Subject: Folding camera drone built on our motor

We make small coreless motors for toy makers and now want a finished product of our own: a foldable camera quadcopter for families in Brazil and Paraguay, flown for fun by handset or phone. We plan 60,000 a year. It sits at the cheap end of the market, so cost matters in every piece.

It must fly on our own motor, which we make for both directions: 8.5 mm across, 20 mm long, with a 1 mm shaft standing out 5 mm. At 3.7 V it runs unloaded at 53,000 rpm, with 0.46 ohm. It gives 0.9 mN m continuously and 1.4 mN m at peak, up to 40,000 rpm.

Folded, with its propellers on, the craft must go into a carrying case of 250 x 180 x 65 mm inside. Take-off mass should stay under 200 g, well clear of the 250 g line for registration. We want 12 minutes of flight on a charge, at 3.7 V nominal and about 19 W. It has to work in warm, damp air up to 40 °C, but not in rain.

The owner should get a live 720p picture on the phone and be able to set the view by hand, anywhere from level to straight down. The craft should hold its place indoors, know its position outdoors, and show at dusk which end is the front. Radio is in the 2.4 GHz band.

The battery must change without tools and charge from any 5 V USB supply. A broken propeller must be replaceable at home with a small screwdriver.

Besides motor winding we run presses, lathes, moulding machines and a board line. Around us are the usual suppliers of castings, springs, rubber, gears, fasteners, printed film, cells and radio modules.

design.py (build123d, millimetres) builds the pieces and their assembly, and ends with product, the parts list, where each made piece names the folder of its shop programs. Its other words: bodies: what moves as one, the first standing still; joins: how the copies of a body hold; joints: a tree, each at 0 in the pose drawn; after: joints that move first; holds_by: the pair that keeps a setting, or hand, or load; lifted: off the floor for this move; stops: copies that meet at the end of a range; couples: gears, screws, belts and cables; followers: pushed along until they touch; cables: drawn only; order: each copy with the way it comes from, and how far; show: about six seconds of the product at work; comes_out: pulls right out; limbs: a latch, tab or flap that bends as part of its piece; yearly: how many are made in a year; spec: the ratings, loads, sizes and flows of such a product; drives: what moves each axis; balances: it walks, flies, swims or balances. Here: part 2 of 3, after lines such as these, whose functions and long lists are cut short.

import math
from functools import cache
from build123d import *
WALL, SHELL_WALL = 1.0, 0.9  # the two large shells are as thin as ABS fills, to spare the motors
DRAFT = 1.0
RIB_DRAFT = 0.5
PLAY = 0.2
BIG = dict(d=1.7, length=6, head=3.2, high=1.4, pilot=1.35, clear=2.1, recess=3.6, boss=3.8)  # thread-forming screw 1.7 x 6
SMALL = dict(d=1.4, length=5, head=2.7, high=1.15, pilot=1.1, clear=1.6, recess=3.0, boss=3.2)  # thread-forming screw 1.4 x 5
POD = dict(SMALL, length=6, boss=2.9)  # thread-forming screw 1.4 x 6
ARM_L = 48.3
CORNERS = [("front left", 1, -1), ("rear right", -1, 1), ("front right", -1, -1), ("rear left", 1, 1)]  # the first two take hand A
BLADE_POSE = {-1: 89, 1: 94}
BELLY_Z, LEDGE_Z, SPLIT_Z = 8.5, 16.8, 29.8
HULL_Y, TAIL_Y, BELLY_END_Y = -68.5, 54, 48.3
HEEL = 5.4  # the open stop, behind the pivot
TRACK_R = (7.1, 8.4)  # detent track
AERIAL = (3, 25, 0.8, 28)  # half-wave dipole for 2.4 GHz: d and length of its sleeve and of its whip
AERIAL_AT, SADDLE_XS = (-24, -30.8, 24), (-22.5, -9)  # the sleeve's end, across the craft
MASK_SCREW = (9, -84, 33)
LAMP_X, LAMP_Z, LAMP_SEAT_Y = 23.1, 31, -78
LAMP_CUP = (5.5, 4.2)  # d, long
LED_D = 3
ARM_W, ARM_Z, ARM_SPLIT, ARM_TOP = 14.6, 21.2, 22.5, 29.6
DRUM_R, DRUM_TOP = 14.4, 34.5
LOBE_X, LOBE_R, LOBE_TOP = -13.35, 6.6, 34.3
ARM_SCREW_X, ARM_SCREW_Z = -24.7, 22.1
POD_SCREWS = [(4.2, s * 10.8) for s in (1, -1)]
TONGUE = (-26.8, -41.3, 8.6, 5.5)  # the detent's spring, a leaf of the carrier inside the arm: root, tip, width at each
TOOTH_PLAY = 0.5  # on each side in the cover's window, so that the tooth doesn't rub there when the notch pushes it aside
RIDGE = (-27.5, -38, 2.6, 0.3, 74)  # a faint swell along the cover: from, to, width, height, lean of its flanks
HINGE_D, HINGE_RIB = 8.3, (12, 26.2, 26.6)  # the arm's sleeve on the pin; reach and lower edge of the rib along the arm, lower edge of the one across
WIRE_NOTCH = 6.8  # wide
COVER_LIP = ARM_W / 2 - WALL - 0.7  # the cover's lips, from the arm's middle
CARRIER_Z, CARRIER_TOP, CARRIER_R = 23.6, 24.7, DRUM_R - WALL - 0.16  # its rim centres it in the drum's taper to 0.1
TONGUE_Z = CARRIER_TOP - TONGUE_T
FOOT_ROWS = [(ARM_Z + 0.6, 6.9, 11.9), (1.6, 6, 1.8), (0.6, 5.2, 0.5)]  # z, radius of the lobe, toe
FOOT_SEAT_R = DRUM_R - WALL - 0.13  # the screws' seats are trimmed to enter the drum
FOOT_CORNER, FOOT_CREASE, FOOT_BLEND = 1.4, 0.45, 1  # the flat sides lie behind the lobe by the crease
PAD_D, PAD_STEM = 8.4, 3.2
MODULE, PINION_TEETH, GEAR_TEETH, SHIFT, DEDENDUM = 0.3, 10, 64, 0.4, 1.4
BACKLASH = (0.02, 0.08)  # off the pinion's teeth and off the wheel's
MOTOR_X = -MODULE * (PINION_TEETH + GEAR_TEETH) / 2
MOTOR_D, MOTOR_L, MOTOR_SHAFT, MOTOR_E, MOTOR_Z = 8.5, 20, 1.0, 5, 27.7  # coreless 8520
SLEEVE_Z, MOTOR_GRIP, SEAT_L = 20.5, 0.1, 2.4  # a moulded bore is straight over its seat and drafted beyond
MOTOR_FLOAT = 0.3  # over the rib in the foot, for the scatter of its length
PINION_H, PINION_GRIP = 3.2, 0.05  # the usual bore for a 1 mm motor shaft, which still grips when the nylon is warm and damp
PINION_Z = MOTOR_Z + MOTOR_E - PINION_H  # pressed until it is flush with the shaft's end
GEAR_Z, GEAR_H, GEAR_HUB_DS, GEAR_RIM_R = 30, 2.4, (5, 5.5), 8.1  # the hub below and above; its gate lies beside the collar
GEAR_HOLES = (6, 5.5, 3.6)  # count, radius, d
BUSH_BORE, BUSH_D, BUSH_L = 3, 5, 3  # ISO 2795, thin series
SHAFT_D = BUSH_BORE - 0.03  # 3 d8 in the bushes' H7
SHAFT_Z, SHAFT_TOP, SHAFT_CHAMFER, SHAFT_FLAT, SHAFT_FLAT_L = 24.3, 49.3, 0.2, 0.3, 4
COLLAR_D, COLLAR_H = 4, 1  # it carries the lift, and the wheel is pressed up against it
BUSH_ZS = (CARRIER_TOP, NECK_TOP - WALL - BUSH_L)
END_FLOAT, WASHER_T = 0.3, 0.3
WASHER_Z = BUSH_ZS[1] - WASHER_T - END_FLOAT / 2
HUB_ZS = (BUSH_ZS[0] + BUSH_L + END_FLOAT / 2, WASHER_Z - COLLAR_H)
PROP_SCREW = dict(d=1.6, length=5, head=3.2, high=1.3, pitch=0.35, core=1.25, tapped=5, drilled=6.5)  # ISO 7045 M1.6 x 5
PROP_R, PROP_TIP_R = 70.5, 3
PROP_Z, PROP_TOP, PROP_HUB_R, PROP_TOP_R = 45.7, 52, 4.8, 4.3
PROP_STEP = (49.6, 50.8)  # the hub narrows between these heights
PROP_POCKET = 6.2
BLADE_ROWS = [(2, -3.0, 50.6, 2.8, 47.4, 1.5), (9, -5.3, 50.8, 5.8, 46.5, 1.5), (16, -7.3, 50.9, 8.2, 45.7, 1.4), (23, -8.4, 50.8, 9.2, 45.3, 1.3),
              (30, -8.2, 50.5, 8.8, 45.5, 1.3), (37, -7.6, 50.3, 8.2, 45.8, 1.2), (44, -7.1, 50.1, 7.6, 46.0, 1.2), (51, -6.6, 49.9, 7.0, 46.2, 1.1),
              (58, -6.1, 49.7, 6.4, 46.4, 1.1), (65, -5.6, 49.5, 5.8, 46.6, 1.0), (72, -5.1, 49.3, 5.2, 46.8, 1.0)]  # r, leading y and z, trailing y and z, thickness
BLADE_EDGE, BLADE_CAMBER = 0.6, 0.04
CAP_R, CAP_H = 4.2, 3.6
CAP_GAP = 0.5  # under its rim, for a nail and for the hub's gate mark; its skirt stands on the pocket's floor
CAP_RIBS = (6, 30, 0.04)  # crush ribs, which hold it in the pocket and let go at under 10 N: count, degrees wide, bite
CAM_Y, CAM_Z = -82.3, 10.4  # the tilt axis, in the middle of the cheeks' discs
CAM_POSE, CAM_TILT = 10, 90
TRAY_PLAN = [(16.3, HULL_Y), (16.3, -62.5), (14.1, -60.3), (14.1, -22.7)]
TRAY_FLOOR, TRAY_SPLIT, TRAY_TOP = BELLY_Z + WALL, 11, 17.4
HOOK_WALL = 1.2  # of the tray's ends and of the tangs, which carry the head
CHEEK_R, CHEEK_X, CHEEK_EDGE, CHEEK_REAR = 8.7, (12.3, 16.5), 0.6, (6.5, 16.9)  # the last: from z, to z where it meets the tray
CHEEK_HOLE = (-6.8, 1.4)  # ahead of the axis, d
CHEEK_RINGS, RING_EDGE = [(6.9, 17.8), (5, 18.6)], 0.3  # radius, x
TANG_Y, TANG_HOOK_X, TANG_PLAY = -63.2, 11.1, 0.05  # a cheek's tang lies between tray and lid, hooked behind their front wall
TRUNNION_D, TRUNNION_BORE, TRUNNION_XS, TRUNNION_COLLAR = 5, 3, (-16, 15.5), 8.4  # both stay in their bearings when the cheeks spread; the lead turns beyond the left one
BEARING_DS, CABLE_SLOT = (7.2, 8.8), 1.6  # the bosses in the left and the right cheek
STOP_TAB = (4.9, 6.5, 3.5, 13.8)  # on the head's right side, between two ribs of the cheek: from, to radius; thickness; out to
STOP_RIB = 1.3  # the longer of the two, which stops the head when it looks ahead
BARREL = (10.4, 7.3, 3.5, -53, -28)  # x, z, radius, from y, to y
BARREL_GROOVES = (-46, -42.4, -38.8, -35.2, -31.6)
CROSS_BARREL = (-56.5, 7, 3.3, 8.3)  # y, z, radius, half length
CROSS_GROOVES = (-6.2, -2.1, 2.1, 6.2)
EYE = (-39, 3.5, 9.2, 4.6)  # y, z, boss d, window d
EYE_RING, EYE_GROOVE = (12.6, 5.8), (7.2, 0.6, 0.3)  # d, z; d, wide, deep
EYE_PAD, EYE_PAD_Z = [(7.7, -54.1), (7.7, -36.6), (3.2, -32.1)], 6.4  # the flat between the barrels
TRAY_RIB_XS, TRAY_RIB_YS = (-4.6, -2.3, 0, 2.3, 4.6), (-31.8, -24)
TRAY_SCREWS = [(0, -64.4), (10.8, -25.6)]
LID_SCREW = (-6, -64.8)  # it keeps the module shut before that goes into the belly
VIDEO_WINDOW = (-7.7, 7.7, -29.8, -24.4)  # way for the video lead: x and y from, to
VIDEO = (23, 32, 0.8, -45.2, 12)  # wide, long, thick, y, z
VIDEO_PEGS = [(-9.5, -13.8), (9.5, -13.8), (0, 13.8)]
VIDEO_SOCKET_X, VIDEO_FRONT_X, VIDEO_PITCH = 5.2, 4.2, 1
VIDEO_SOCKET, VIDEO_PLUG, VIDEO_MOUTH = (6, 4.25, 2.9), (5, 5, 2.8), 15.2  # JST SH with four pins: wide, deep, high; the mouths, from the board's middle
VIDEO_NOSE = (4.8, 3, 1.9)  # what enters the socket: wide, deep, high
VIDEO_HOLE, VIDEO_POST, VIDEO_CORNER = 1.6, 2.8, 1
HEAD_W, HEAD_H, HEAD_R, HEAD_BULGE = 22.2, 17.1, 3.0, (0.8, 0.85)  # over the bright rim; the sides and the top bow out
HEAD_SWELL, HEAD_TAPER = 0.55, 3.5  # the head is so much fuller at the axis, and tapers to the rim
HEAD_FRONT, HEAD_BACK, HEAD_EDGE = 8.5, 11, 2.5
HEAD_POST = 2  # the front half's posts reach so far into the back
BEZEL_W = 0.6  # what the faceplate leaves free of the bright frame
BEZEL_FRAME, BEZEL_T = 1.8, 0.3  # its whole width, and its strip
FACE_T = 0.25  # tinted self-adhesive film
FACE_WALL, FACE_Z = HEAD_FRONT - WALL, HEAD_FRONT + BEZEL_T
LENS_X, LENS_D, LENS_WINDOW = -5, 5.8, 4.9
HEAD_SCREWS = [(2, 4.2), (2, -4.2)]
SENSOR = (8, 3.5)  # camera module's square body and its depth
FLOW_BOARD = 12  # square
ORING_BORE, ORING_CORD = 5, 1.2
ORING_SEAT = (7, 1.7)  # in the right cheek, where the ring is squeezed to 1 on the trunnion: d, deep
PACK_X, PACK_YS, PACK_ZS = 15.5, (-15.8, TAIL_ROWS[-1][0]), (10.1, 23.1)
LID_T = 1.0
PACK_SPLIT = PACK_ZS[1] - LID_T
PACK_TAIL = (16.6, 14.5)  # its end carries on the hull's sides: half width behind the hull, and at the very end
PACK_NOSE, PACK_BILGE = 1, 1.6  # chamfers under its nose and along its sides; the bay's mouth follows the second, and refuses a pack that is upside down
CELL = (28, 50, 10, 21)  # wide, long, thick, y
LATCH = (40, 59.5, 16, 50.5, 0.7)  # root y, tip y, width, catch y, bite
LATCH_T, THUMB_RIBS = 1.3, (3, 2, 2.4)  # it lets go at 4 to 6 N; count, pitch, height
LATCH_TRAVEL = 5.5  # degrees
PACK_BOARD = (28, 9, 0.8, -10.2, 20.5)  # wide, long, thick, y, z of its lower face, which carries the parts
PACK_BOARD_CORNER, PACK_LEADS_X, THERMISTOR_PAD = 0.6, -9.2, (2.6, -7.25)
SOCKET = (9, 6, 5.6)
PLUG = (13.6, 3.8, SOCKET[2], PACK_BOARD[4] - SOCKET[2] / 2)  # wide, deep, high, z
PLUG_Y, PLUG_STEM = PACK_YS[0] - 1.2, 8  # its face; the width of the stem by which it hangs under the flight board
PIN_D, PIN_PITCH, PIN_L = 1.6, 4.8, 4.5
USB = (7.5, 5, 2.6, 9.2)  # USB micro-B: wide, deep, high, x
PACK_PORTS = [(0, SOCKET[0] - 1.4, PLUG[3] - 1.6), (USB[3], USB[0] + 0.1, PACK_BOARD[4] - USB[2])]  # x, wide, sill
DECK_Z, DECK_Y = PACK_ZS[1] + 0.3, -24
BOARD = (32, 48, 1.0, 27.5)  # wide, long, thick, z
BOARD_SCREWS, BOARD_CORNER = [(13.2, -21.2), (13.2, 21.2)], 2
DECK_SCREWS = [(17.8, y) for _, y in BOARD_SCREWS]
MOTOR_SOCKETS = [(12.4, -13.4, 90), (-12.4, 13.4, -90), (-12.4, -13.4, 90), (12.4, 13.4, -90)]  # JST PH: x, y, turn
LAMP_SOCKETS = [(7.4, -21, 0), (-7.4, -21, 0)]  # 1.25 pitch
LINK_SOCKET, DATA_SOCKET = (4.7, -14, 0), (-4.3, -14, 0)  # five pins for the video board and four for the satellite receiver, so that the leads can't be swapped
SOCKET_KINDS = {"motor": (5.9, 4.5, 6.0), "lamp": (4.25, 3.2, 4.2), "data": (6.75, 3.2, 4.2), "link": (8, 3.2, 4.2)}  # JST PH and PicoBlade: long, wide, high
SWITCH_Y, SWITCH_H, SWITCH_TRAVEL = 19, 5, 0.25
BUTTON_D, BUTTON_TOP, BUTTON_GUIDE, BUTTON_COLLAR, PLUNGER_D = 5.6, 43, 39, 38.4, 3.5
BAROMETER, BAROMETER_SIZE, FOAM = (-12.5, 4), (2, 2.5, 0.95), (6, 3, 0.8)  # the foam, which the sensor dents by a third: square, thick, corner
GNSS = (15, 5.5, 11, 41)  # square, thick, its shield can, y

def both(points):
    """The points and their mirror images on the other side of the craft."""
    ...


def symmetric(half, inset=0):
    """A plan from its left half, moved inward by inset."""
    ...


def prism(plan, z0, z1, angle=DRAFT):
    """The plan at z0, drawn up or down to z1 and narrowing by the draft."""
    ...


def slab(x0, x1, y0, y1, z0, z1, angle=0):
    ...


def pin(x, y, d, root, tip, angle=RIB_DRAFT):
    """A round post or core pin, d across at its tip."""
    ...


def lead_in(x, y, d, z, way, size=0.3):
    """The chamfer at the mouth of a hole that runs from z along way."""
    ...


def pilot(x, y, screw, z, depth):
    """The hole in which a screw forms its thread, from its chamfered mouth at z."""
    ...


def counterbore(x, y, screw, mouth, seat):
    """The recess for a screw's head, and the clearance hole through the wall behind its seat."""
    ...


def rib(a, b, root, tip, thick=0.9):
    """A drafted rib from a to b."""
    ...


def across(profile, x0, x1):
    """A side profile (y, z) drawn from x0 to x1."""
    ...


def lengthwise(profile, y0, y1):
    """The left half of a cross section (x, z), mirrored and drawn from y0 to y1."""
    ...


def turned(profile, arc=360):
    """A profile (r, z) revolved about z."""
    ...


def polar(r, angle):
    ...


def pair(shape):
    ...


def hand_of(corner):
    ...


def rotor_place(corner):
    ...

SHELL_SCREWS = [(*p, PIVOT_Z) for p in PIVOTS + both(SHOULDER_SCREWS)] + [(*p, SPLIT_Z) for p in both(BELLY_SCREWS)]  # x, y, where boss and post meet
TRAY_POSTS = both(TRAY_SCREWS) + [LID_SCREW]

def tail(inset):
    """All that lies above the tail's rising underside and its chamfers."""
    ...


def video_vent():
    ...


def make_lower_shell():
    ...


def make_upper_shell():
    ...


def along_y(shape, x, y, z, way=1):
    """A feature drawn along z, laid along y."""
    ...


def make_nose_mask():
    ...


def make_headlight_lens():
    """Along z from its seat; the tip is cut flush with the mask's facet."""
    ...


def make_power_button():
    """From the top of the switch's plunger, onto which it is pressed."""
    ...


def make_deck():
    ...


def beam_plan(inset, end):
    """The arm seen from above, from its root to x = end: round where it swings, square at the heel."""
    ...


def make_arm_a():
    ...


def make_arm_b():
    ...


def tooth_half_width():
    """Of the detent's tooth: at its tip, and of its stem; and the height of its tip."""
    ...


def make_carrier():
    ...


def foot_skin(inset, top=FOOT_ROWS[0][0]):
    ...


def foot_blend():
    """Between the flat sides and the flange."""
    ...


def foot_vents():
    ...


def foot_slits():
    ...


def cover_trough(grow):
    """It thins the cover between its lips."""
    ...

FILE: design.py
@cache
def arm_cover():
    """The smooth underside of arm and drum, in one with the foot."""
    sole = FOOT_ROWS[-1][0]
    with BuildPart() as cover:
        with BuildSketch(Plane.XY.offset(ARM_Z)):
            Circle(DRUM_R)
            add(beam_plan(0, 0))
        extrude(amount=ARM_SPLIT - ARM_Z)
        chamfer(cover.faces().sort_by(Axis.Z)[0].edges(), 0.9)
        add([pin(0, 0, 2 * DRUM_R - 3.6, ARM_Z - 0.1, ARM_Z + 0.2, 30), cover_trough(0)], mode=Mode.SUBTRACT)
        x0, x1, wide, high, lean = RIDGE
        add(slab(x1, x0, -wide / 2, wide / 2, ARM_Z, ARM_Z - high, lean))
        # the foot, the seats of its screws, and the rib that backs the motor
        add([foot_skin(0), foot_blend()])
        add([pin(x, y, POD["recess"] + 1.9, ARM_SPLIT, CARRIER_Z, 0) & pin(0, 0, 2 * FOOT_SEAT_R, ARM_Z, CARRIER_Z + 1, 0) for x, y in POD_SCREWS])
        add(foot_skin(WALL, ARM_SPLIT + 1), mode=Mode.SUBTRACT)
        x, y = MOTOR_X + MOTOR_D / 2 - 0.3, FOOT_ROWS[1][1] - FOOT_CREASE - WALL / 2
        add(rib((x, -y), (x, y), sole + WALL - 0.1, MOTOR_Z - MOTOR_L - MOTOR_FLOAT, WALL + 0.2))
        add(foot_vents() + foot_slits() + [pin(LOBE_X, 0, PAD_STEM, -1, sole + WALL + 1, 0)], mode=Mode.SUBTRACT)
        # lips inside the arm's walls, one of them against the heel, and the boss that clamps the detent's leaf
        for s, start in ((1, 3), (-1, WALL + 0.15 - HEEL)):
            add(rib((start - ARM_L, s * COVER_LIP), (ARM_SCREW_X - 4, s * COVER_LIP), ARM_SPLIT, ARM_SPLIT + 1, WALL + 0.1))
        add(pin(ARM_SCREW_X, 0, POD["recess"] + 2 * WALL, ARM_Z + WALL / 2, TONGUE_Z, 0))
        add([counterbore(x, y, POD, ARM_Z - 1, CARRIER_Z - WALL) for x, y in POD_SCREWS] + [counterbore(ARM_SCREW_X, 0, POD, ARM_Z - 1, ARM_SCREW_Z)], mode=Mode.SUBTRACT)
        # within the fork: room for the arm's sleeve, the notch into which the motor's leads are laid, and the window for the detent's tooth
        near, far = TONGUE[1] - 0.5, -ARM_L + TRACK_R[1] + 0.15
        with BuildSketch(Plane.XY.offset(ARM_Z)):
            with Locations((-ARM_L, 0)):
                Circle((HINGE_D + PLAY) / 2)
                Rectangle(ARM_W, WIRE_NOTCH, align=(Align.MAX, Align.CENTER))
            with Locations(((near + far) / 2, 0)):
                Rectangle(far - near, 2 * tooth_half_width()[1] + 2 * TOOTH_PLAY)
        extrude(amount=ARM_SPLIT - ARM_Z, mode=Mode.SUBTRACT)
    return cover.part


def make_arm_cover_a():
    return arm_cover()


def make_arm_cover_b():
    with BuildPart() as part:
        add(arm_cover())
        mirror(about=Plane.XZ, mode=Mode.REPLACE)
    return part.part


def make_foot_pad():
    sole = FOOT_ROWS[-1][0]
    r, neck = PAD_STEM / 2, sole + WALL
    with BuildPart() as pad:
        with BuildSketch(Plane.XZ):
            Polygon((0, 0), (PAD_D / 2 - 0.1, 0), (PAD_D / 2, sole), (r, sole), (r, neck), (r + 0.3, neck), (r - 0.4, neck + 1.3), (0, neck + 1.3), align=None)
        revolve(axis=Axis.Z)
    return pad.part


# ================================================================ drive
def gear_outline(teeth, shift, backlash):
    """Involute spur teeth, 20 degrees, with a tooth on +x."""
    pitch, angle = MODULE * teeth / 2, math.radians(20)
    base, root, tip = pitch * math.cos(angle), pitch - MODULE * (DEDENDUM - shift), pitch + MODULE * (1 + shift)
    involute = lambda r: math.tan(a := math.acos(min(base / r, 1))) - a
    half = lambda r: math.degrees((MODULE * (math.pi / 2 + 2 * shift * math.tan(angle)) - backlash) / (2 * pitch) + involute(pitch) - involute(r))
    low, step, edges = max(base, root), 360 / teeth, []
    radii = (low, (low + tip) / 2, tip)
    for k in range(teeth):
        up, down = ([polar(r, k * step + s * half(r)) for r in radii[::-s]] for s in (-1, 1))
        floor = [polar(root, k * step + half(low)), polar(root, (k + 1) * step - half(low))] if root < low else []
        corners = [down[-1], *floor, polar(low, (k + 1) * step - half(low))]
        edges += [Edge.make_three_point_arc(*up), Edge.make_line(up[-1], down[0]), Edge.make_three_point_arc(*down), *(Edge.make_line(a, b) for a, b in zip(corners, corners[1:]))]
    return Face(Wire(edges))


def make_pinion():
    with BuildPart() as pinion:
        extrude(gear_outline(PINION_TEETH, SHIFT, BACKLASH[0]), amount=PINION_H)
        add([pin(0, 0, MOTOR_SHAFT - PINION_GRIP, -1, PINION_H + 1, 0), lead_in(0, 0, MOTOR_SHAFT, 0, 1, 0.2)], mode=Mode.SUBTRACT)
    return pinion.part


def make_main_gear():
    web = GEAR_Z + GEAR_H / 2
    with BuildPart() as gear:
        extrude(gear_outline(GEAR_TEETH, -SHIFT, BACKLASH[1]).moved(Pos(0, 0, GEAR_Z)), amount=GEAR_H)
        add([pin(0, 0, 2 * GEAR_RIM_R, web + s * GEAR_H, web + s * WALL / 2, 2) for s in (1, -1)], mode=Mode.SUBTRACT)
        add([pin(0, 0, d, web, z) for d, z in zip(GEAR_HUB_DS, HUB_ZS)])
        count, r, d = GEAR_HOLES
        with Locations((0, 0, web)), PolarLocations(r, count):
            Hole(d / 2)
        r, top = (SHAFT_D - 0.05) / 2, GEAR_Z + GEAR_H
        add(turned([(0, HUB_ZS[0] - 0.1), (r + 0.04, HUB_ZS[0] - 0.1), (r, top - SEAT_L), (r, top), (r + 0.08, HUB_ZS[1] - 0.25), (r + 0.4, HUB_ZS[1] + 0.1), (0, HUB_ZS[1] + 0.1)]), mode=Mode.SUBTRACT)
    return gear.part


def make_rotor_shaft():
    """From its lower end."""
    top = SHAFT_TOP - SHAFT_Z
    with BuildPart() as shaft:
        Cylinder(SHAFT_D / 2, top, align=(Align.CENTER, Align.CENTER, Align.MIN))
        chamfer(shaft.edges().filter_by(GeomType.CIRCLE), SHAFT_CHAMFER)
        with Locations((0, 0, HUB_ZS[1] - SHAFT_Z)):
            Cylinder(COLLAR_D / 2, COLLAR_H, align=(Align.CENTER, Align.CENTER, Align.MIN))
        fillet(shaft.edges().filter_by(GeomType.CIRCLE).group_by(SortBy.RADIUS)[-1], SHAFT_CHAMFER)
        with Locations((0, 0, top)):
            Hole(PROP_SCREW["d"] / 2, PROP_SCREW["tapped"])
            Hole(PROP_SCREW["core"] / 2, PROP_SCREW["drilled"])
        add(slab(SHAFT_D / 2 - SHAFT_FLAT, SHAFT_D, -SHAFT_D, SHAFT_D, top - SHAFT_FLAT_L, top + 1), mode=Mode.SUBTRACT)
    return shaft.part


def blade_arc(row, lift):
    """Three points across the blade: lift 1 is its upper face, -1 its lower, 0 its camber line."""
    r, y0, z0, y1, z1, thick = row
    return [(r, y0, z0 + lift * BLADE_EDGE / 2), (r, (y0 + y1) / 2, (z0 + z1) / 2 + BLADE_CAMBER * (y1 - y0) + lift * thick / 2), (r, y1, z1 + lift * BLADE_EDGE / 2)]


@cache
def propeller():
    sections = []
    for row in BLADE_ROWS:
        upper, lower = blade_arc(row, 1), blade_arc(row, -1)[::-1]
        sections.append(Wire([Edge.make_three_point_arc(*upper), Edge.make_line(upper[-1], lower[0]), Edge.make_three_point_arc(*lower), Edge.make_line(lower[-1], upper[0])]))
    with BuildSketch() as tip:
        (_, y0, _, y1, _, _), back = BLADE_ROWS[-1], PROP_R - 2.5 * PROP_TIP_R
        Polygon((0, -14), (back - 8, -14), (back, y0 - 1.6), (PROP_R, y0 + 0.2), (PROP_R, y1 - 0.2), (back, y1 + 1.6), (back - 8, 14), (0, 14), align=None)
        fillet(tip.vertices().group_by(Axis.X)[-1], PROP_TIP_R)
    blade = Solid.make_loft(sections) & prism(tip.sketch, 40, 55, 0)
    with BuildPart() as prop:
        add(turned([(0, PROP_Z), (PROP_HUB_R, PROP_Z), (PROP_HUB_R - 0.07, PROP_STEP[0]), (PROP_TOP_R + 0.03, PROP_STEP[1]), (PROP_TOP_R, PROP_TOP), (0, PROP_TOP)]))
        add([blade, blade.rotate(Axis.Z, 180)])
        # pocket for the screw, D-hole for the shaft, and the hub cored from below
        add([pin(0, 0, PROP_POCKET, PROP_TOP + 1, SHAFT_TOP + WALL, 0), lead_in(0, 0, PROP_POCKET, PROP_TOP, -1), pin(0, 0, PROP_SCREW["d"] + 0.2, PROP_Z, PROP_TOP, 0)], mode=Mode.SUBTRACT)
        add(pin(0, 0, SHAFT_D + 0.04, PROP_Z - 1, SHAFT_TOP, 0) - slab(SHAFT_D / 2 - SHAFT_FLAT + 0.02, 3, -3, 3, PROP_Z - 2, PROP_TOP), mode=Mode.SUBTRACT)
        add(lead_in(0, 0, SHAFT_D, PROP_Z, 1), mode=Mode.SUBTRACT)
        add(turned([(2.55, PROP_Z - 0.1), (3.75, PROP_Z - 0.1), (3.7, SHAFT_TOP - 0.3), (2.6, SHAFT_TOP - 0.3)]), mode=Mode.SUBTRACT)
    return prop.part


def make_propeller_a():
    return propeller()


def make_propeller_b():
    with BuildPart() as part:
        add(propeller())
        mirror(about=Plane.XZ, mode=Mode.REPLACE)
    return part.part


def make_propeller_cap():
    """From the underside of its rim."""
    r, deep = PROP_POCKET / 2 - 0.07, PROP_TOP + CAP_GAP - SHAFT_TOP - WALL
    count, arc, bite = CAP_RIBS
    crest = PROP_POCKET / 2 + bite
    with BuildPart() as cap:
        with BuildSketch(Plane.XZ):
            with BuildLine():
                Polyline((0, CAP_H - 1.3), (1.3, CAP_H - 1.7), (r - WALL, CAP_H - 2.6), (r - WALL + 0.05, -deep), (r - 0.25, -deep), (r, 0.3 - deep), (r, 0), (CAP_R, 0))
                RadiusArc((CAP_R, 0), (0, CAP_H), -(CAP_R ** 2 + CAP_H ** 2) / (2 * CAP_H))
                Line((0, CAP_H), (0, CAP_H - 1.3))
            make_face()
        revolve(axis=Axis.Z)
        with PolarLocations(0, count):
            add(turned([(r - 0.2, 0), (crest, 0), (crest, 0.6 - deep), (r, 0.3 - deep), (r - 0.2, 0.3 - deep)], arc))
    return cap.part


# ================================================================ camera module
def cheek_skin(inset):
    """The left cheek about the tilt axis: z outward, x toward the tail, y up."""
    r, back, (inner, outer) = CHEEK_R - inset, HULL_Y - CAM_Y - 0.1 - inset, CHEEK_X
    low, high = ((back, z - CAM_Z + s * 1.3 * inset) for z, s in zip(CHEEK_REAR, (1, -0.9)))
    under, over = (polar(r, math.degrees(math.atan2(p[1], p[0]) + s * math.acos(r / math.hypot(*p)))) for p, s in ((low, -1), (high, 1)))
    with BuildSketch() as plan:
        with BuildLine():
            ThreePointArc(over, (-r, 0), under)
            Polyline(under, low, high, over)
        make_face()
    solid = prism(plan.sketch, inner - inset, outer - 1.2 * inset)
    if inset:
        (ring, x), _ = CHEEK_RINGS
        return solid.fuse(pin(0, 0, 2 * (ring - inset), inner, x - 1.2 * inset))
    steps = [p for (ring, x), foot in zip(CHEEK_RINGS, (outer - 1, CHEEK_RINGS[0][1])) for p in ((ring, foot), (ring - 0.03, x - RING_EDGE), (ring - RING_EDGE, x))]
    return solid.fillet(CHEEK_EDGE, solid.faces().sort_by(Axis.Z)[-1].edges()).fuse(turned([(0, outer - 1), *steps, (0, CHEEK_RINGS[-1][1])]))


def tang(inset):
    """The channel by which a cheek enters the tray, and through which the camera's lead runs."""
    edge = TANG_PLAY + inset * HOOK_WALL / WALL
    low, high = TRAY_FLOOR + edge - CAM_Z, TRAY_TOP - WALL - edge - CAM_Z
    return slab(HULL_Y - CAM_Y - WALL - 0.05 - inset, TANG_Y - CAM_Y + inset, low, high, CHEEK_X[0] - inset, TRAY_PLAN[0][0] - WALL - 3 * TANG_PLAY - inset)


def cheek_hole():
    x, d = CHEEK_HOLE
    return along_y(pin(0, 0, d, 0, CHEEK_R + 15, 0), x, 3, sum(CHEEK_X) / 2 + 0.3)


def cheek(boss):
    """A cup with the bearing for one trunnion."""
    inner, floor = CHEEK_X[0], CHEEK_RINGS[0][1] - WALL / 2
    with BuildPart() as cup:
        add([cheek_skin(0), tang(0)])
        # hooks behind the tray's front wall
        box = tang(0).bounding_box()
        add(slab(HULL_Y - CAM_Y + HOOK_WALL + 3 * TANG_PLAY, box.max.X, box.min.Y, box.max.Y, TANG_HOOK_X, inner))
        add([cheek_skin(WALL), tang(WALL), slab(0, box.max.X + 1, box.min.Y + HOOK_WALL, box.max.Y - HOOK_WALL, 0, inner), cheek_hole()], mode=Mode.SUBTRACT)
        add(pin(0, 0, boss, floor - 0.5, inner))
        add([pin(0, 0, TRUNNION_D + PLAY, inner - 1, floor), lead_in(0, 0, TRUNNION_D + PLAY, inner, 1)], mode=Mode.SUBTRACT)
    return cup.part


def make_left_cheek():
    """Its bearing is slotted for the camera's lead."""
    with BuildPart() as part:
        add(cheek(BEARING_DS[0]))
        add(slab(0, BEARING_DS[0] / 2 + 0.5, -CABLE_SLOT / 2, CABLE_SLOT / 2, CHEEK_X[0] - 1, CHEEK_RINGS[0][1] - WALL, RIB_DRAFT), mode=Mode.SUBTRACT)
    return part.part


def make_right_cheek():
    """It seats the friction ring, and two ribs stop the head when it looks ahead and when it looks down."""
    (d, deep), inner, tab = ORING_SEAT, CHEEK_X[0], STOP_TAB[2]
    with BuildPart() as part:
        add(cheek(BEARING_DS[1]))
        for x, foot, thick, turn in ((tab + STOP_RIB / 2, 0, STOP_RIB, 0), (-WALL / 2, d / 2, WALL, CAM_TILT)):
            add(rib((x, foot), (x, CHEEK_R), CHEEK_RINGS[0][1], inner + PLAY, thick - 0.02).rotate(Axis.Z, turn) & cheek_skin(WALL / 2))
        add([pin(0, 0, d, inner - 1, inner + deep, 0), lead_in(0, 0, d, inner, 1)], mode=Mode.SUBTRACT)
        mirror(about=Plane.XZ, mode=Mode.REPLACE)
    return part.part


def barrel(inset):
    """The ribbed covers under the tray; the long ones are domed in front."""
    def section(z, r):
        with BuildSketch() as trough:
            with BuildLine():
                lean, top = (TRAY_FLOOR - z) * math.tan(math.radians(2 * DRAFT)), TRAY_FLOOR - z - 0.6 + inset
                ThreePointArc(polar(r, 183), (0, -r), polar(r, -3))
                Polyline(polar(r, -3), (r + lean, top), (-r - lean, top), polar(r, 183))
            make_face()
        return trough.face()

    def ribbed(z, r, start, end, grooves, domed):
        stops = [start + inset, *(g + s * 0.3 for g in grooves for s in (-1, 1) if not inset), end - (r if domed else inset)]
        lengths = [Solid.extrude(section(z, r - inset - 0.35 * (k % 2)), (0, 0, b - a)).moved(Pos(0, 0, a)) for k, (a, b) in enumerate(zip(stops, stops[1:]))]
        if domed:
            half = section(z, r - inset).split(Plane.YZ, Keep.BOTTOM)
            lengths.append(Solid.revolve(half, 180, Axis.Y).moved(Pos(0, 0, stops[-1])))
            end += 2 + inset
        whole = lengths[0].fuse(*lengths[1:]) if len(lengths) > 1 else lengths[0]
        ends = Solid.extrude(Face(Wire.make_polygon([(-9, 5, start + inset - 0.05), (-9, -r, start + inset + 1.2), (-9, -r, end - inset - 1.2), (-9, 5, end - inset + 0.05)])), (18, 0, 0))
        return whole & ends

    x, z, r, y0, y1 = BARREL
    long = ribbed(z, r, -y1, -y0, sorted(-g for g in BARREL_GROOVES), True).moved(Plane((x, 0, z), x_dir=(1, 0, 0), z_dir=(0, -1, 0)).location)
    y, z, r, half = CROSS_BARREL
    cross = ribbed(z, r, -half, half, CROSS_GROOVES, False).moved(Plane((0, y, z), x_dir=(0, 1, 0), z_dir=(1, 0, 0)).location)
    return [*pair(long), cross]


def tray_plan(inset):
    more = (HOOK_WALL / WALL - 1) * inset
    return symmetric([(x, y + more * way) for (x, y), way in zip(TRAY_PLAN, (1, 0, 0, -1))], inset)


def tray_room(inset):
    return prism(tray_plan(inset), TRAY_SPLIT, BELLY_Z + inset)


def eye_pad(inset):
    return prism(symmetric(EYE_PAD, inset), TRAY_FLOOR - 0.6 + inset, EYE_PAD_Z + inset, 2 * DRAFT)


def eye_well(grow):
    """The hollow of the ring and the boss, in which the downward camera's lens stands."""
    y, z, boss, _ = EYE
    ring, low = EYE_RING[0] / 2 - WALL + grow, EYE_RING[1] + WALL - grow
    return turned([(0, z + 1.3 - grow), (boss / 2 - 1.1 + grow, z + 1.3 - grow), (boss / 2 - 0.5 + grow, low), (ring - 0.1, low), (ring, TRAY_FLOOR), (0, TRAY_FLOOR)]).moved(Pos(0, y))


def tang_notches(end):
    """In the front wall, from the split to the floor or the ceiling."""
    return pair(slab(CHEEK_X[0] - 3 * TANG_PLAY, TRAY_PLAN[0][0] - WALL - 0.01, HULL_Y - 1, HULL_Y + WALL + 1, TRAY_SPLIT, end, DRAFT))


def tang_ribs(root, tip):
    """They keep the cheeks' tangs against the side walls."""
    x = TANG_HOOK_X - TANG_PLAY - 0.02 - HOOK_WALL / 2
    return pair(rib((x, HULL_Y + HOOK_WALL + 1.2), (x, TANG_Y), root, tip, HOOK_WALL))


def make_camera_tray():
    _, _, _, vy, vz = VIDEO
    y, z, boss, window = EYE
    (ring, ring_z), (groove, wide, deep) = EYE_RING, EYE_GROOVE
    with BuildPart() as tray:
        add([tray_room(0), eye_pad(0), *barrel(0)])
        add([rib((x, TRAY_RIB_YS[0]), (x, TRAY_RIB_YS[1]), BELLY_Z + 0.1, BELLY_Z - 0.7, 1.1) for x in TRAY_RIB_XS])
        # the downward camera's eye: a flat ring, and a low boss with a groove round the window
        face = [(boss / 2, z), ((groove + wide) / 2, z), (groove / 2, z + deep), ((groove - wide) / 2, z), (0, z)]
        add(turned([(0, BELLY_Z), (ring / 2, BELLY_Z), (ring / 2, EYE_PAD_Z), (ring / 2 - 0.2, ring_z), (boss / 2 + 0.6, ring_z), *face]).moved(Pos(0, y)))
        add([tray_room(WALL), eye_pad(WALL), eye_well(0), *barrel(WALL), *tang_notches(TRAY_FLOOR)], mode=Mode.SUBTRACT)
        add([pin(0, y, window, z - 1, z + 2, 0), lead_in(0, y, window, z, 1)], mode=Mode.SUBTRACT)
        front = y - FLOW_BOARD / 2
        add(rib(*both([(EYE_PAD[0][0] - WALL / 2, front)]), EYE_PAD_Z + WALL / 2, TRAY_FLOOR, WALL))  # bears the downward camera's board
        # posts for the screws, pegs for the video board
        for x, y in TRAY_POSTS:
            add(pin(x, y, BIG["boss"], TRAY_FLOOR, TRAY_TOP - WALL))
            add(pilot(x, y, BIG, TRAY_TOP - WALL, -6), mode=Mode.SUBTRACT)
        for x, y in VIDEO_PEGS:
            add([pin(x, vy + y, VIDEO_POST, TRAY_FLOOR, vz), pin(x, vy + y, VIDEO_HOLE - PLAY, vz, vz + 0.7, 0)])
        add(tang_ribs(TRAY_FLOOR, TRAY_SPLIT))
    return tray.part


def make_tray_lid():
    _, _, thick, vy, vz = VIDEO
    ceiling = TRAY_TOP - WALL
    with BuildPart() as lid:
        add(prism(tray_plan(0), TRAY_SPLIT, TRAY_TOP))
        add([prism(tray_plan(WALL), TRAY_SPLIT, ceiling), *tang_notches(ceiling)], mode=Mode.SUBTRACT)
        add([pin(x, vy + y, VIDEO_POST, TRAY_TOP - WALL / 2, vz + thick) for x, y in VIDEO_PEGS] + tang_ribs(ceiling, ceiling - 1.2))
        # sockets that find the tray's outer posts
        add([pin(x, y, BIG["boss"] + 2, TRAY_TOP - WALL / 2, ceiling - 1.2) for x, y in TRAY_POSTS if x])
        for x, y in TRAY_POSTS:
            add([pin(x, y, BIG["boss"] + 0.15, TRAY_SPLIT, ceiling), pin(x, y, BIG["clear"], TRAY_TOP - 2, TRAY_TOP + 1, 0)], mode=Mode.SUBTRACT)
        add([slab(*VIDEO_WINDOW, TRAY_TOP - 2, TRAY_TOP + 1), video_vent()], mode=Mode.SUBTRACT)
    return lid.part


def head_plan(inset):
    with BuildSketch() as plan:
        w, h = HEAD_W / 2 - inset, HEAD_H / 2 - inset
        x, y = w - HEAD_BULGE[0], h - HEAD_BULGE[1]
        with BuildLine():
            for s in (1, -1):
                ThreePointArc((s * x, -y), (s * w, 0), (s * x, y))
                ThreePointArc((-x, s * y), (0, s * h), (x, s * y))
        make_face()
        fillet(plan.vertices(), HEAD_R - inset)
    return plan.sketch


def head_bore():
    return pin(0, 0, TRUNNION_BORE, HEAD_W / 2 - 2 * WALL, TRUNNION_XS[1] + 0.5, 0).rotate(Axis.Y, 90)


def head_skin(inset, way):
    """The head ahead of the tilt axis (way 1) or behind it, from the split at z = 0."""
    if way > 0:
        return prism(head_plan(inset - HEAD_SWELL), 0, HEAD_FRONT - inset, HEAD_TAPER)
    solid = prism(head_plan(inset - HEAD_SWELL), 0, HEAD_BACK - inset)
    return solid.fillet(HEAD_EDGE - inset, solid.faces().sort_by(Axis.Z)[-1].edges())


def head_half(way):
    """Half of the head with half of each trunnion and thrust collar; the left trunnion is bored for the lead."""
    end = CHEEK_X[0] - 0.1
    with BuildPart() as half:
        add([head_skin(0, way), pin(0, 0, TRUNNION_COLLAR, -end, end, 0).rotate(Axis.Y, 90)])
        (x0, x1), r, edge = TRUNNION_XS, TRUNNION_D / 2, 0.3
        add(turned([(0, x0), (r - edge, x0), (r, x0 + edge), (r, x1 - edge), (r - edge, x1), (0, x1)]).rotate(Axis.Y, 90))
        split(bisect_by=Plane.XY)
        add([head_skin(WALL, way), head_bore()], mode=Mode.SUBTRACT)
    return half.part

def make_head_front():
    """z toward the view, y up."""
    with BuildPart() as front:
        add(head_half(1))
        add(prism(head_plan(BEZEL_FRAME + 0.1), HEAD_FRONT, FACE_Z, 0))  # it centres the bezel and backs the faceplate
        # pocket for the camera
        with BuildSketch(Plane.XY.offset(FACE_WALL)):
            with Locations((LENS_X + SENSOR[0] / 2 + 0.65, 0)):
                Rectangle(1.1, 4)
            with Locations(*[(LENS_X, s * (SENSOR[0] / 2 + 0.65)) for s in (1, -1)]):
                Rectangle(4, 1.1)
        extrude(amount=-2.4)
        add([pin(LENS_X, 0, LENS_D, FACE_WALL - 1, FACE_Z + 1, 0), lead_in(LENS_X, 0, LENS_D, FACE_WALL, 1)], mode=Mode.SUBTRACT)
        for x, y in HEAD_SCREWS:
            add(pin(x, y, SMALL["boss"], FACE_WALL + WALL / 2, -HEAD_POST))
            add(pilot(x, y, SMALL, -HEAD_POST, 6.5), mode=Mode.SUBTRACT)
    return front.part


def make_head_back():
    """z toward the tail, y down."""
    wall = HEAD_BACK - WALL
    with BuildPart() as back:
        add(head_half(-1))
        near, far, thick, out = STOP_TAB
        add(slab(-out, (WALL - HEAD_W) / 2, -far, -near, 0, thick, DRAFT))
        for x, y in HEAD_SCREWS:
            add(pin(x, y, SMALL["recess"] + 2 * WALL, wall + WALL / 2, HEAD_POST - 0.7))
            add([pin(x, y, SMALL["boss"] + 0.15, 0, HEAD_POST, 0), counterbore(x, y, SMALL, HEAD_BACK + 1, HEAD_POST + WALL)], mode=Mode.SUBTRACT)
    return back.part


def make_camera_bezel():
    with BuildPart() as bezel:
        with BuildSketch():
            add(head_plan(0))
            add(head_plan(BEZEL_FRAME), mode=Mode.SUBTRACT)
        extrude(amount=BEZEL_T)
    return bezel.part


def make_camera_faceplate():
    with BuildPart() as plate:
        with BuildSketch():
            add(head_plan(BEZEL_W))
            with Locations((LENS_X, 0)):
                Circle(LENS_WINDOW / 2, mode=Mode.SUBTRACT)
        extrude(amount=FACE_T)
    return plate.part


# ================================================================ battery pack
def pack_plan(inset):
    """Behind the hull it widens to the hull's sides, and tapers on with them."""
    (wide, end), y0, y1 = PACK_TAIL, TAIL_Y - 0.1, PACK_YS[1]
    waist = [(PACK_X, y1 - (y1 - y0) * (PACK_X - end) / (wide - end))] if inset else [(PACK_X, y0), (wide, y0)]
    with BuildSketch() as plan:
        add(symmetric([(PACK_X, PACK_YS[0]), *waist, (end, y1)], inset))
        corners = plan.vertices().group_by(Axis.Y)
        fillet(corners[0] + corners[-1], max(1.4 - inset, 0.3))
    return plan.sketch


def pack_skin(inset):
    """Behind the belly's end its underside is the tail's."""
    low, top, step = PACK_ZS[0] + inset, PACK_SPLIT + inset, BELLY_END_Y + PLAY + inset
    front, nose, x = PACK_YS[0] - 1, PACK_NOSE + 1 + 0.4 * inset, PACK_X - PACK_BILGE - 0.4 * inset
    under = across([(front, low + nose), (front + nose, low), (step, low), (step, 30), (front, 30)], -20, 20)
    bilge = lengthwise([(x, low - 0.1), (x + 5, low + 4.9), (x + 5, 30)], -20, 70)
    return prism(pack_plan(inset), top, BELLY_Z, RIB_DRAFT) & (under & bilge).fuse(slab(-20, 20, step, 70, 0, 30) & tail(inset))


def pack_windows():
    return [slab(x - wide / 2, x + wide / 2, PACK_YS[0] - 1, PACK_YS[0] + WALL + 0.5, sill, PACK_SPLIT + 1, -RIB_DRAFT) for x, wide, sill in PACK_PORTS]


def make_battery_tub():
    floor, front, usb, thick = PACK_ZS[0] + WALL / 2, PACK_YS[0] + WALL, PACK_BOARD[4] - USB[2], WALL
    with BuildPart() as tub:
        add(pack_skin(0))
        add(pack_skin(WALL), mode=Mode.SUBTRACT)
        add(pack_windows(), mode=Mode.SUBTRACT)
        # cradle of the power socket, which takes the plug's push, and a seat under the charging socket
        x, back = SOCKET[0] / 2 + 0.65, front + SOCKET[1] + 0.65
        add(pair(rib((2.5, front - 0.4), (2.5, back), floor, PLUG[3] - SOCKET[2] / 2, thick)))
        add(pair(rib((x, front - 0.4), (x, back + 0.4), floor, usb - 0.2, thick)))
        add(pair(rib((x + 0.35, back), (x - 3, back), floor, usb - 0.2, thick)))
        add(rib((USB[3], front - 0.4), (USB[3], front + USB[1] - 1), floor, usb, thick))
        # the latch is pressed down onto this rib, and no further
        root, tip = LATCH[:2]
        add(rib((0, tip - 3), (0, PACK_YS[1] - WALL + 0.4), floor, PACK_ZS[1] - LATCH_T - polar(tip - root, LATCH_TRAVEL)[1] - PLAY, thick) & tail(WALL / 2))
    return tub.part


def make_battery_lid():
    low, top = PACK_SPLIT, PACK_ZS[1]
    root, tip, wide, catch, bite = LATCH
    _, long, thick, y, z = PACK_BOARD
    with BuildPart() as lid:
        add(prism(pack_plan(0), low, top, 0))
        chamfer(lid.faces().sort_by(Axis.Z)[-1].edges(), 0.3)
        # tongues that find the tub's rim, tabs that close the windows' tops, pads that keep the board down
        x = PACK_X - WALL - 0.65
        add(pair(rib((x, y + long / 2 + 1), (x, TAIL_Y), low, low - 0.8, 1.1)))
        add([slab(x - w / 2 + 0.1, x + w / 2 - 0.1, PACK_YS[0], PACK_YS[0] + WALL, low, z + 0.1) for x, w, _ in PACK_PORTS])
        add(pair(slab(4.2, 5.3, y - long / 2 + 1, y + long / 2 - 1, low, z + thick)))
        # latch: U-slotted tongue, barb and thumb ribs
        with BuildSketch(Plane.XY.offset(low)):
            with Locations((0, (root + tip + 0.8) / 2)):
                Rectangle(wide + 2, tip - root + 0.8)
            with Locations((0, (root + tip) / 2)):
                Rectangle(wide, tip - root, mode=Mode.SUBTRACT)
        extrude(amount=LID_T, mode=Mode.SUBTRACT)
        add(slab(-wide / 2, wide / 2, root - 3, tip, low, top - LATCH_T))
        add(across([(catch - 3.4, top), (catch, top), (catch, DECK_Z + bite), (catch - 0.6, DECK_Z + bite)], 1.5 - wide / 2, wide / 2 - 1.5))
        count, pitch, high = THUMB_RIBS
        add([rib((1 - wide / 2, y), (wide / 2 - 1, y), top, top + high, 1.2) for k in range(count) for y in [tip - 0.7 - k * pitch]])
    return lid.part


# ================================================================ boards
def make_flight_board():
    wide, long, thick, _ = BOARD
    with BuildPart() as board:
        with BuildSketch():
            RectangleRounded(wide, long, BOARD_CORNER)
            with Locations(*both(BOARD_SCREWS)):
                Circle(SMALL["clear"] / 2, mode=Mode.SUBTRACT)
        extrude(amount=thick)
    return board.part


def make_video_board():
    wide, long, thick, _, _ = VIDEO
    with BuildPart() as board:
        with BuildSketch():
            RectangleRounded(wide, long, VIDEO_CORNER)
            with Locations(*VIDEO_PEGS):
                Circle(VIDEO_HOLE / 2, mode=Mode.SUBTRACT)
        extrude(amount=thick)
    return board.part


def make_pack_board():
    with BuildPart() as board:
        with BuildSketch():
            RectangleRounded(*PACK_BOARD[:2], PACK_BOARD_CORNER)
        extrude(amount=PACK_BOARD[2])
    return board.part


def make_barometer_foam():
    with BuildPart() as foam:
        with BuildSketch():
            RectangleRounded(FOAM[0], FOAM[0], FOAM[2])
        extrude(amount=FOAM[1])
    return foam.part


# ================================================================ bought parts
def screw(size):
    d, length, head, high = (size[k] for k in ("d", "length", "head", "high"))
    point = 0.2 if "pitch" in size else 0.8 * d
    with BuildPart() as part:
        add(turned([(0, -length), (max(d / 2 - point, 0.15), -length), (d / 2, point - length), (d / 2, 0), (head / 2, 0), (head / 2, high / 2), (0.34 * head, high), (0, high)]))
        with Locations((0, 0, high)):
            Box(0.55 * head, 0.35, high, mode=Mode.SUBTRACT)
            Box(0.35, 0.55 * head, high, mode=Mode.SUBTRACT)
    return part.part


def make_shell_screw():
    return screw(BIG)


def make_small_screw():
    return screw(SMALL)


def make_pod_screw():
    return screw(POD)


def make_propeller_screw():
    return screw(PROP_SCREW)


def make_motor_can():
    with BuildPart() as can:
        Cylinder(MOTOR_D / 2, MOTOR_L, align=(Align.CENTER, Align.CENTER, Align.MAX))
        fillet(can.edges().group_by(Axis.Z)[-1], 0.4)
        add(pin(0, 0, 3, 0, 0.5, 0))
        add([pin(0, 0, MOTOR_D - 1, -MOTOR_L - 1, 0.4 - MOTOR_L, 0), pin(0, 0, MOTOR_SHAFT + 0.06, 1, 2 - MOTOR_L, 0)], mode=Mode.SUBTRACT)
    return can.part


def make_motor_shaft():
    with BuildPart() as shaft:
        add(pin(0, 0, MOTOR_SHAFT, 3 - MOTOR_L, MOTOR_E, 0))
        chamfer(shaft.edges().group_by(Axis.Z)[-1], 0.1)
    return shaft.part


def make_reverse_motor_can():
    return make_motor_can()


def make_reverse_motor_shaft():
    return make_motor_shaft()


def make_bush():
    with BuildPart() as bush:
        Cylinder(BUSH_D / 2, BUSH_L, align=(Align.CENTER, Align.CENTER, Align.MIN))
        Hole(BUSH_BORE / 2)
        chamfer(bush.edges().filter_by(GeomType.CIRCLE), 0.2)
    return bush.part


def make_thrust_washer():
    with BuildPart() as washer:
        Cylinder(BUSH_D / 2, WASHER_T, align=(Align.CENTER, Align.CENTER, Align.MIN))
        Hole(BUSH_BORE / 2 + 0.05)
    return washer.part


def make_friction_ring():
    with BuildPart() as ring:
        Torus((ORING_BORE + ORING_CORD) / 2, ORING_CORD / 2)
    return ring.part


def make_headlight_led():
    with BuildPart() as led:
        add(pin(0, 0, LED_D, 0, 5.16, 0))
        fillet(led.edges().sort_by(Axis.Z)[-1], LED_D / 2 - 0.01)
        add(pin(0, 0, 3.8, 0, 1, 0))
        add([slab(s * 1.27 - 0.25, s * 1.27 + 0.25, -0.25, 0.25, -4, 0) for s in (1, -1)])
    return led.part


def make_front_camera():
    """From the front of its body, z toward the view."""
    with BuildPart() as camera:
        Box(SENSOR[0], SENSOR[0], SENSOR[1], align=(Align.CENTER, Align.CENTER, Align.MAX))
        add(turned([(0, 0), (LENS_D / 2 - 0.1, 0), (LENS_D / 2 - 0.1, 1.2), (2.3, 1.2), (1.2, 0.6), (0.6, 0.85), (0, 0.9)]))
    return camera.part


def make_down_camera():
    """From the tray's floor."""
    _, z, boss, window = EYE
    low = z + 1.3 - TRAY_FLOOR
    with BuildPart() as camera:
        Box(FLOW_BOARD, FLOW_BOARD, 0.8, align=(Align.CENTER, Align.CENTER, Align.MIN))
        Box(6, 6, 1.7, align=(Align.CENTER, Align.CENTER, Align.MIN))  # its processor
        add(turned([(0, 0), (boss / 2 - 1.45, 0), (boss / 2 - 1.45, low + 0.1), (window / 2 - 0.1, low + 0.1), (window / 2 - 0.1, low - 0.7), (1.4, low - 0.7), (1, low - 0.4), (0, low - 0.6)]))
    return camera.part


def make_video_aerial():
    """Along z from the sleeve's open end."""
    sleeve, long, whip, reach = AERIAL
    with BuildPart() as aerial:
        add([pin(0, 0, sleeve, 0, long, 0), pin(0, 0, whip, long, long + reach, 0)])
    return aerial.part


def make_cell():
    wide, long, thick, _ = CELL
    with BuildPart() as cell:
        Box(wide, long, thick, align=(Align.CENTER, Align.CENTER, Align.MIN))
        fillet(cell.edges().filter_by(Axis.Y), 0.3 * thick)
        add(slab(1 - wide / 2, wide / 2 - 1, -long / 2 - 1.5, -long / 2, 1, 5))  # protection board under tape
    return cell.part


def make_battery_plug():
    """From its face, the pins toward +y."""
    wide, deep, high, z = PLUG
    with BuildPart() as plug:
        Box(wide, deep, high, align=(Align.CENTER, Align.MAX, Align.CENTER))
        chamfer(plug.faces().sort_by(Axis.Z)[0].edges(), 0.5)
        Box(PLUG_STEM, deep, BOARD[3] - z, align=(Align.CENTER, Align.MAX, Align.MIN))
        add([along_y(turned([(0, 0), (PIN_D / 2, 0), (PIN_D / 2, PIN_L + 1.7), (0.4, PIN_L + 2.1), (0, PIN_L + 2.1)]), s * PIN_PITCH / 2, 0, 0) for s in (1, -1)])
    return plug.part


def make_battery_socket():
    with BuildPart() as socket:
        Box(*SOCKET, align=(Align.CENTER, Align.MIN, Align.CENTER))
        add([along_y(pin(0, 0, PIN_D + 0.06, -1, PIN_L + 0.5, 0).fuse(lead_in(0, 0, PIN_D, 0, 1)), s * PIN_PITCH / 2, 0, 0) for s in (1, -1)], mode=Mode.SUBTRACT)
    return socket.part


def make_charging_socket():
    wide, deep, high, _ = USB
    with BuildPart() as socket:
        Box(wide, deep, high, align=(Align.CENTER, Align.MIN, Align.MAX))
        add(slab(-3.45, 3.45, -1, 3.5, -high + 0.375, -0.375), mode=Mode.SUBTRACT)  # USB micro-B mouth, 6.9 x 1.85
        add(slab(-2.5, 2.5, 0.8, 3.6, -1.3, -0.7))
    return socket.part


def wire_socket(kind):
    long, wide, high = SOCKET_KINDS[kind]
    with BuildPart() as socket:
        Box(long, wide, high, align=(Align.CENTER, Align.CENTER, Align.MIN))
        add([slab(0.5 - long / 2, long / 2 - 0.5, 0.5 - wide / 2, wide / 2 - 0.5, 1.2, high + 1), slab(-0.55, 0.55, 0, wide, 2, high + 1)], mode=Mode.SUBTRACT)
    return socket.part


def wire_plug(kind):
    long, wide, high = SOCKET_KINDS[kind]
    with BuildPart() as plug:
        add([slab(0.5 - long / 2, long / 2 - 0.5, 0.48 - wide / 2, wide / 2 - 0.48, 1.2, high + 0.5), slab(-0.5, 0.5, 0, wide / 2, 2.2, high + 0.5)])
        add(slab(-long / 2, long / 2, 0.5 - wide / 2, wide / 2 - 0.5, high + 0.5, high + 1.3))
    return plug.part


def make_motor_socket():
    return wire_socket("motor")


def make_motor_plug():
    return wire_plug("motor")


def make_lamp_socket():
    return wire_socket("lamp")


def make_lamp_plug():
    return wire_plug("lamp")


def make_data_socket():
    return wire_socket("data")


def make_data_plug():
    return wire_plug("data")


def make_link_socket():
    return wire_socket("link")


def make_link_plug():
    return wire_plug("link")


def video_nose(extra):
    wide, deep, high = VIDEO_NOSE
    return slab(-(wide + extra) / 2, (wide + extra) / 2, -deep, 0, (VIDEO_SOCKET[2] - high) / 2, (VIDEO_SOCKET[2] + high) / 2)


def side_socket(pins):
    """From the foot of its mouth, which opens toward +y."""
    (wide, deep, high), extra = VIDEO_SOCKET, (pins - 4) * VIDEO_PITCH
    with BuildPart() as socket:
        Box(wide + extra, deep, high, align=(Align.CENTER, Align.MAX, Align.MIN))
        add(video_nose(extra), mode=Mode.SUBTRACT)
    return socket.part


def side_plug(pins):
    (wide, deep, high), extra = VIDEO_PLUG, (pins - 4) * VIDEO_PITCH
    with BuildPart() as plug:
        with Locations((0, 0, VIDEO_SOCKET[2] / 2)):
            Box(wide + extra, deep - VIDEO_NOSE[1], high, align=(Align.CENTER, Align.MIN, Align.CENTER))
        add(video_nose(extra + 0.04))
    return plug.part


def make_video_socket():
    return side_socket(4)


def make_video_plug():
    return side_plug(4)


def make_feed_socket():
    return side_socket(5)


def make_feed_plug():
    return side_plug(5)


def make_barometer():
    with BuildPart() as sensor:
        Box(*BAROMETER_SIZE, align=(Align.CENTER, Align.CENTER, Align.MIN))
    return sensor.part


def make_switch_body():
    with BuildPart() as body:
        Box(6, 6, 3.5, align=(Align.CENTER, Align.CENTER, Align.MIN))
        add([slab(-4.5, 4.5, s * 2.25 - 0.35, s * 2.25 + 0.35, 0, 0.3) for s in (1, -1)])
        add(pin(0, 0, PLUNGER_D + 0.2, 4, 2.7 - SWITCH_TRAVEL, 0), mode=Mode.SUBTRACT)
    return body.part


def make_switch_plunger():
    with BuildPart() as plunger:
        add(pin(0, 0, PLUNGER_D, 2.7, SWITCH_H, 0))
        chamfer(plunger.edges().sort_by(Axis.Z)[-1], 0.15)
    return plunger.part


def make_satellite_receiver():
    """Shield can, board with the compass, and patch aerial."""
    side, thick, can, _ = GNSS
    with BuildPart() as receiver:
        for square, z0, z1 in ((can, 0, 1.7), (side, 1.7, 2.5), (12, 2.5, thick)):
            add(slab(-square / 2, square / 2, -square / 2, square / 2, z0, z1))
    return receiver.part


# ================================================================ places
ROTORS = [rotor_place(c) for c in CORNERS]
BLADES = [rotor_place(c) * Rot(0, 0, hand_of(c) * BLADE_POSE[c[2]]) for c in CORNERS]
MOTORS = [place * Pos(MOTOR_X, 0, MOTOR_Z) for place in ROTORS]
HEAD = Pos(0, CAM_Y, CAM_Z) * Rot(90 + CAM_POSE, 0, 0)
CHEEKS = [Plane((0, CAM_Y, CAM_Z), x_dir=(0, 1, 0), z_dir=(s, 0, 0)).location for s in (1, -1)]
LAMPS = [Pos(s * LAMP_X, LAMP_SEAT_Y, LAMP_Z) * Rot(90, 0, 0) * Rot(0, 0, 0 if s > 0 else 180) for s in (1, -1)]
BOARD_TOP = BOARD[3] + BOARD[2]
VIDEO_SOCKETS = [Location((x, VIDEO[3] + s * VIDEO_MOUTH, VIDEO[4] + VIDEO[2]), (0, 0, 90 - s * 90)) for x, s in ((VIDEO_SOCKET_X, 1), (VIDEO_FRONT_X, -1), (-VIDEO_SOCKET_X, 1))]
UP = Rot(180, 0, 0)


def on_board(x, y, turn=0):
    return Location((x, y, BOARD_TOP), (0, 0, turn))


if __name__ == "__main__":
    arm_a, arm_b, cover_a, cover_b, prop_a, prop_b = make_arm_a(), make_arm_b(), make_arm_cover_a(), make_arm_cover_b(), make_propeller_a(), make_propeller_b()
    carrier, pad, pinion, gear, shaft, cap = make_carrier(), make_foot_pad(), make_pinion(), make_main_gear(), make_rotor_shaft(), make_propeller_cap()
    can, motor_shaft, bush, washer, lens, led = make_motor_can(), make_motor_shaft(), make_bush(), make_thrust_washer(), make_headlight_lens(), make_headlight_led()
    reverse_can, reverse_shaft = make_reverse_motor_can(), make_reverse_motor_shaft()
    big, small, pod_screw, prop_screw = make_shell_screw(), make_small_screw(), make_pod_screw(), make_propeller_screw()
    assembly = Compound(children=[
        Location() * make_lower_shell(),  # Lower shell-1
        Location() * make_upper_shell(),  # Upper shell-1
        Location() * make_nose_mask(),  # Nose mask-1
        *[place * lens for place in LAMPS],  # Headlight lens
        *[place * Pos(0, 0, -LAMP_CUP[1] - 1) * led for place in LAMPS],  # Headlight LED
        Location() * make_deck(),  # Deck-1
        Pos(0, 0, BOARD[3]) * make_flight_board(),  # Flight board-1
        on_board(*BAROMETER) * make_barometer(),  # Barometer-1
        on_board(*BAROMETER) * make_barometer_foam(),  # Barometer foam-1
        *[on_board(*p) * make_motor_socket() for p in MOTOR_SOCKETS],  # Motor socket
        *[on_board(*p) * make_motor_plug() for p in MOTOR_SOCKETS],  # Motor plug
        *[on_board(*p) * make_lamp_socket() for p in LAMP_SOCKETS],  # Lamp socket
        *[on_board(*p) * make_lamp_plug() for p in LAMP_SOCKETS],  # Lamp plug
        on_board(*DATA_SOCKET) * make_data_socket(),  # Data socket-1
        on_board(*DATA_SOCKET) * make_data_plug(),  # Data plug-1
        on_board(*LINK_SOCKET) * make_link_socket(),  # Link socket-1
        on_board(*LINK_SOCKET) * make_link_plug(),  # Link plug-1
        on_board(0, SWITCH_Y) * make_switch_body(),  # Switch body-1
        on_board(0, SWITCH_Y) * make_switch_plunger(),  # Switch plunger-1
        on_board(0, SWITCH_Y) * Pos(0, 0, SWITCH_H) * make_power_button(),  # Power button-1
        Pos(0, GNSS[3], DECK_Z + WALL) * make_satellite_receiver(),  # Satellite receiver-1
        Pos(0, PLUG_Y, PLUG[3]) * make_battery_plug(),  # Battery plug-1
        Location() * make_battery_tub(),  # Battery tub-1
        Location() * make_battery_lid(),  # Battery lid-1
        Pos(0, CELL[3], PACK_ZS[0] + WALL) * make_cell(),  # Cell-1
        Pos(0, PACK_YS[0] + WALL + 0.05, PLUG[3]) * make_battery_socket(),  # Battery socket-1
        Pos(USB[3], PACK_YS[0] + 0.4, PACK_BOARD[4]) * make_charging_socket(),  # Charging socket-1
        Pos(0, PACK_BOARD[3], PACK_BOARD[4] + PACK_BOARD[2]) * Rot(0, 180, 0) * make_pack_board(),  # Pack board-1
        Location() * make_camera_tray(),  # Camera tray-1
        Location() * make_tray_lid(),  # Tray lid-1
        CHEEKS[0] * make_left_cheek(),  # Left cheek-1
        CHEEKS[1] * make_right_cheek(),  # Right cheek-1
        Pos(0, *VIDEO[3:]) * make_video_board(),  # Video board-1
        VIDEO_SOCKETS[0] * make_feed_socket(),  # Feed socket-1
        VIDEO_SOCKETS[0] * make_feed_plug(),  # Feed plug-1
        *[place * make_video_socket() for place in VIDEO_SOCKETS[1:]],  # Video socket
        *[place * make_video_plug() for place in VIDEO_SOCKETS[1:]],  # Video plug
        Pos(0, EYE[0], TRAY_FLOOR) * make_down_camera(),  # Down camera-1
        Pos(AERIAL_AT) * Rot(0, 90, 0) * make_video_aerial(),  # Video aerial-1
        HEAD * make_head_front(),  # Head front-1
        HEAD * UP * make_head_back(),  # Head back-1
        HEAD * Pos(0, 0, HEAD_FRONT) * make_camera_bezel(),  # Camera bezel-1
        HEAD * Pos(0, 0, FACE_Z) * make_camera_faceplate(),  # Camera faceplate-1
        HEAD * Pos(LENS_X, 0, FACE_WALL) * make_front_camera(),  # Front camera-1
        HEAD * Pos(-CHEEK_X[0] - ORING_SEAT[1] / 2, 0, 0) * Rot(0, 90, 0) * make_friction_ring(),  # Friction ring-1
        *[place * arm_a for place in ROTORS[:2]],  # Arm A
        *[place * arm_b for place in ROTORS[2:]],  # Arm B
        *[place * cover_a for place in ROTORS[:2]],  # Arm cover A
        *[place * cover_b for place in ROTORS[2:]],  # Arm cover B
        *[place * carrier for place in ROTORS],  # Carrier
        *[place * Pos(LOBE_X, 0, 0) * pad for place in ROTORS],  # Foot pad
        *[place * reverse_can for place in MOTORS[:2]],  # Reverse motor can
        *[place * reverse_shaft for place in MOTORS[:2]],  # Reverse motor shaft
        *[place * can for place in MOTORS[2:]],  # Motor can
        *[place * motor_shaft for place in MOTORS[2:]],  # Motor shaft
        *[place * Pos(MOTOR_X, 0, PINION_Z) * Rot(0, 0, 180 / PINION_TEETH) * pinion for place in ROTORS],  # Pinion
        *[place * gear for place in ROTORS],  # Main gear
        *[place * Pos(0, 0, SHAFT_Z) * shaft for place in BLADES],  # Rotor shaft
        *[place * Pos(0, 0, z) * bush for z in BUSH_ZS for place in ROTORS],  # Bush
        *[place * Pos(0, 0, WASHER_Z) * washer for place in ROTORS],  # Thrust washer
        *[place * prop_a for place in BLADES[:2]],  # Propeller A
        *[place * prop_b for place in BLADES[2:]],  # Propeller B
        *[place * Pos(0, 0, SHAFT_TOP + WALL) * prop_screw for place in BLADES],  # Propeller screw
        *[place * Pos(0, 0, PROP_TOP + CAP_GAP) * cap for place in BLADES],  # Propeller cap
        *[Pos(x, y, z - SHELL_WALL) * UP * big for x, y, z in SHELL_SCREWS],  # Shell screw
        *[Pos(x, y, TRAY_TOP + SHELL_WALL) * big for x, y in both(TRAY_SCREWS)],  # Shell screw
        Pos(*LID_SCREW, TRAY_TOP) * big,  # Shell screw-16
        *[place * Pos(p) * UP * pod_screw for place in ROTORS for p in [*((x, y, CARRIER_Z - WALL) for x, y in POD_SCREWS), (ARM_SCREW_X, 0, ARM_SCREW_Z)]],  # Pod screw
        *[Pos(x, y, DECK_Z + WALL) * small for x, y in both(DECK_SCREWS)],  # Small screw
        *[on_board(x, y) * small for x, y in both(BOARD_SCREWS)],  # Small screw
        *[Pos(x, y + 1.35, z) * Rot(-90, 0, 0) * small for x, y, z in both([MASK_SCREW])],  # Small screw
        *[HEAD * Pos(x, y, -HEAD_POST - WALL) * UP * small for x, y in HEAD_SCREWS],  # Small screw
    ])

BLACK = "#232325 plastic"
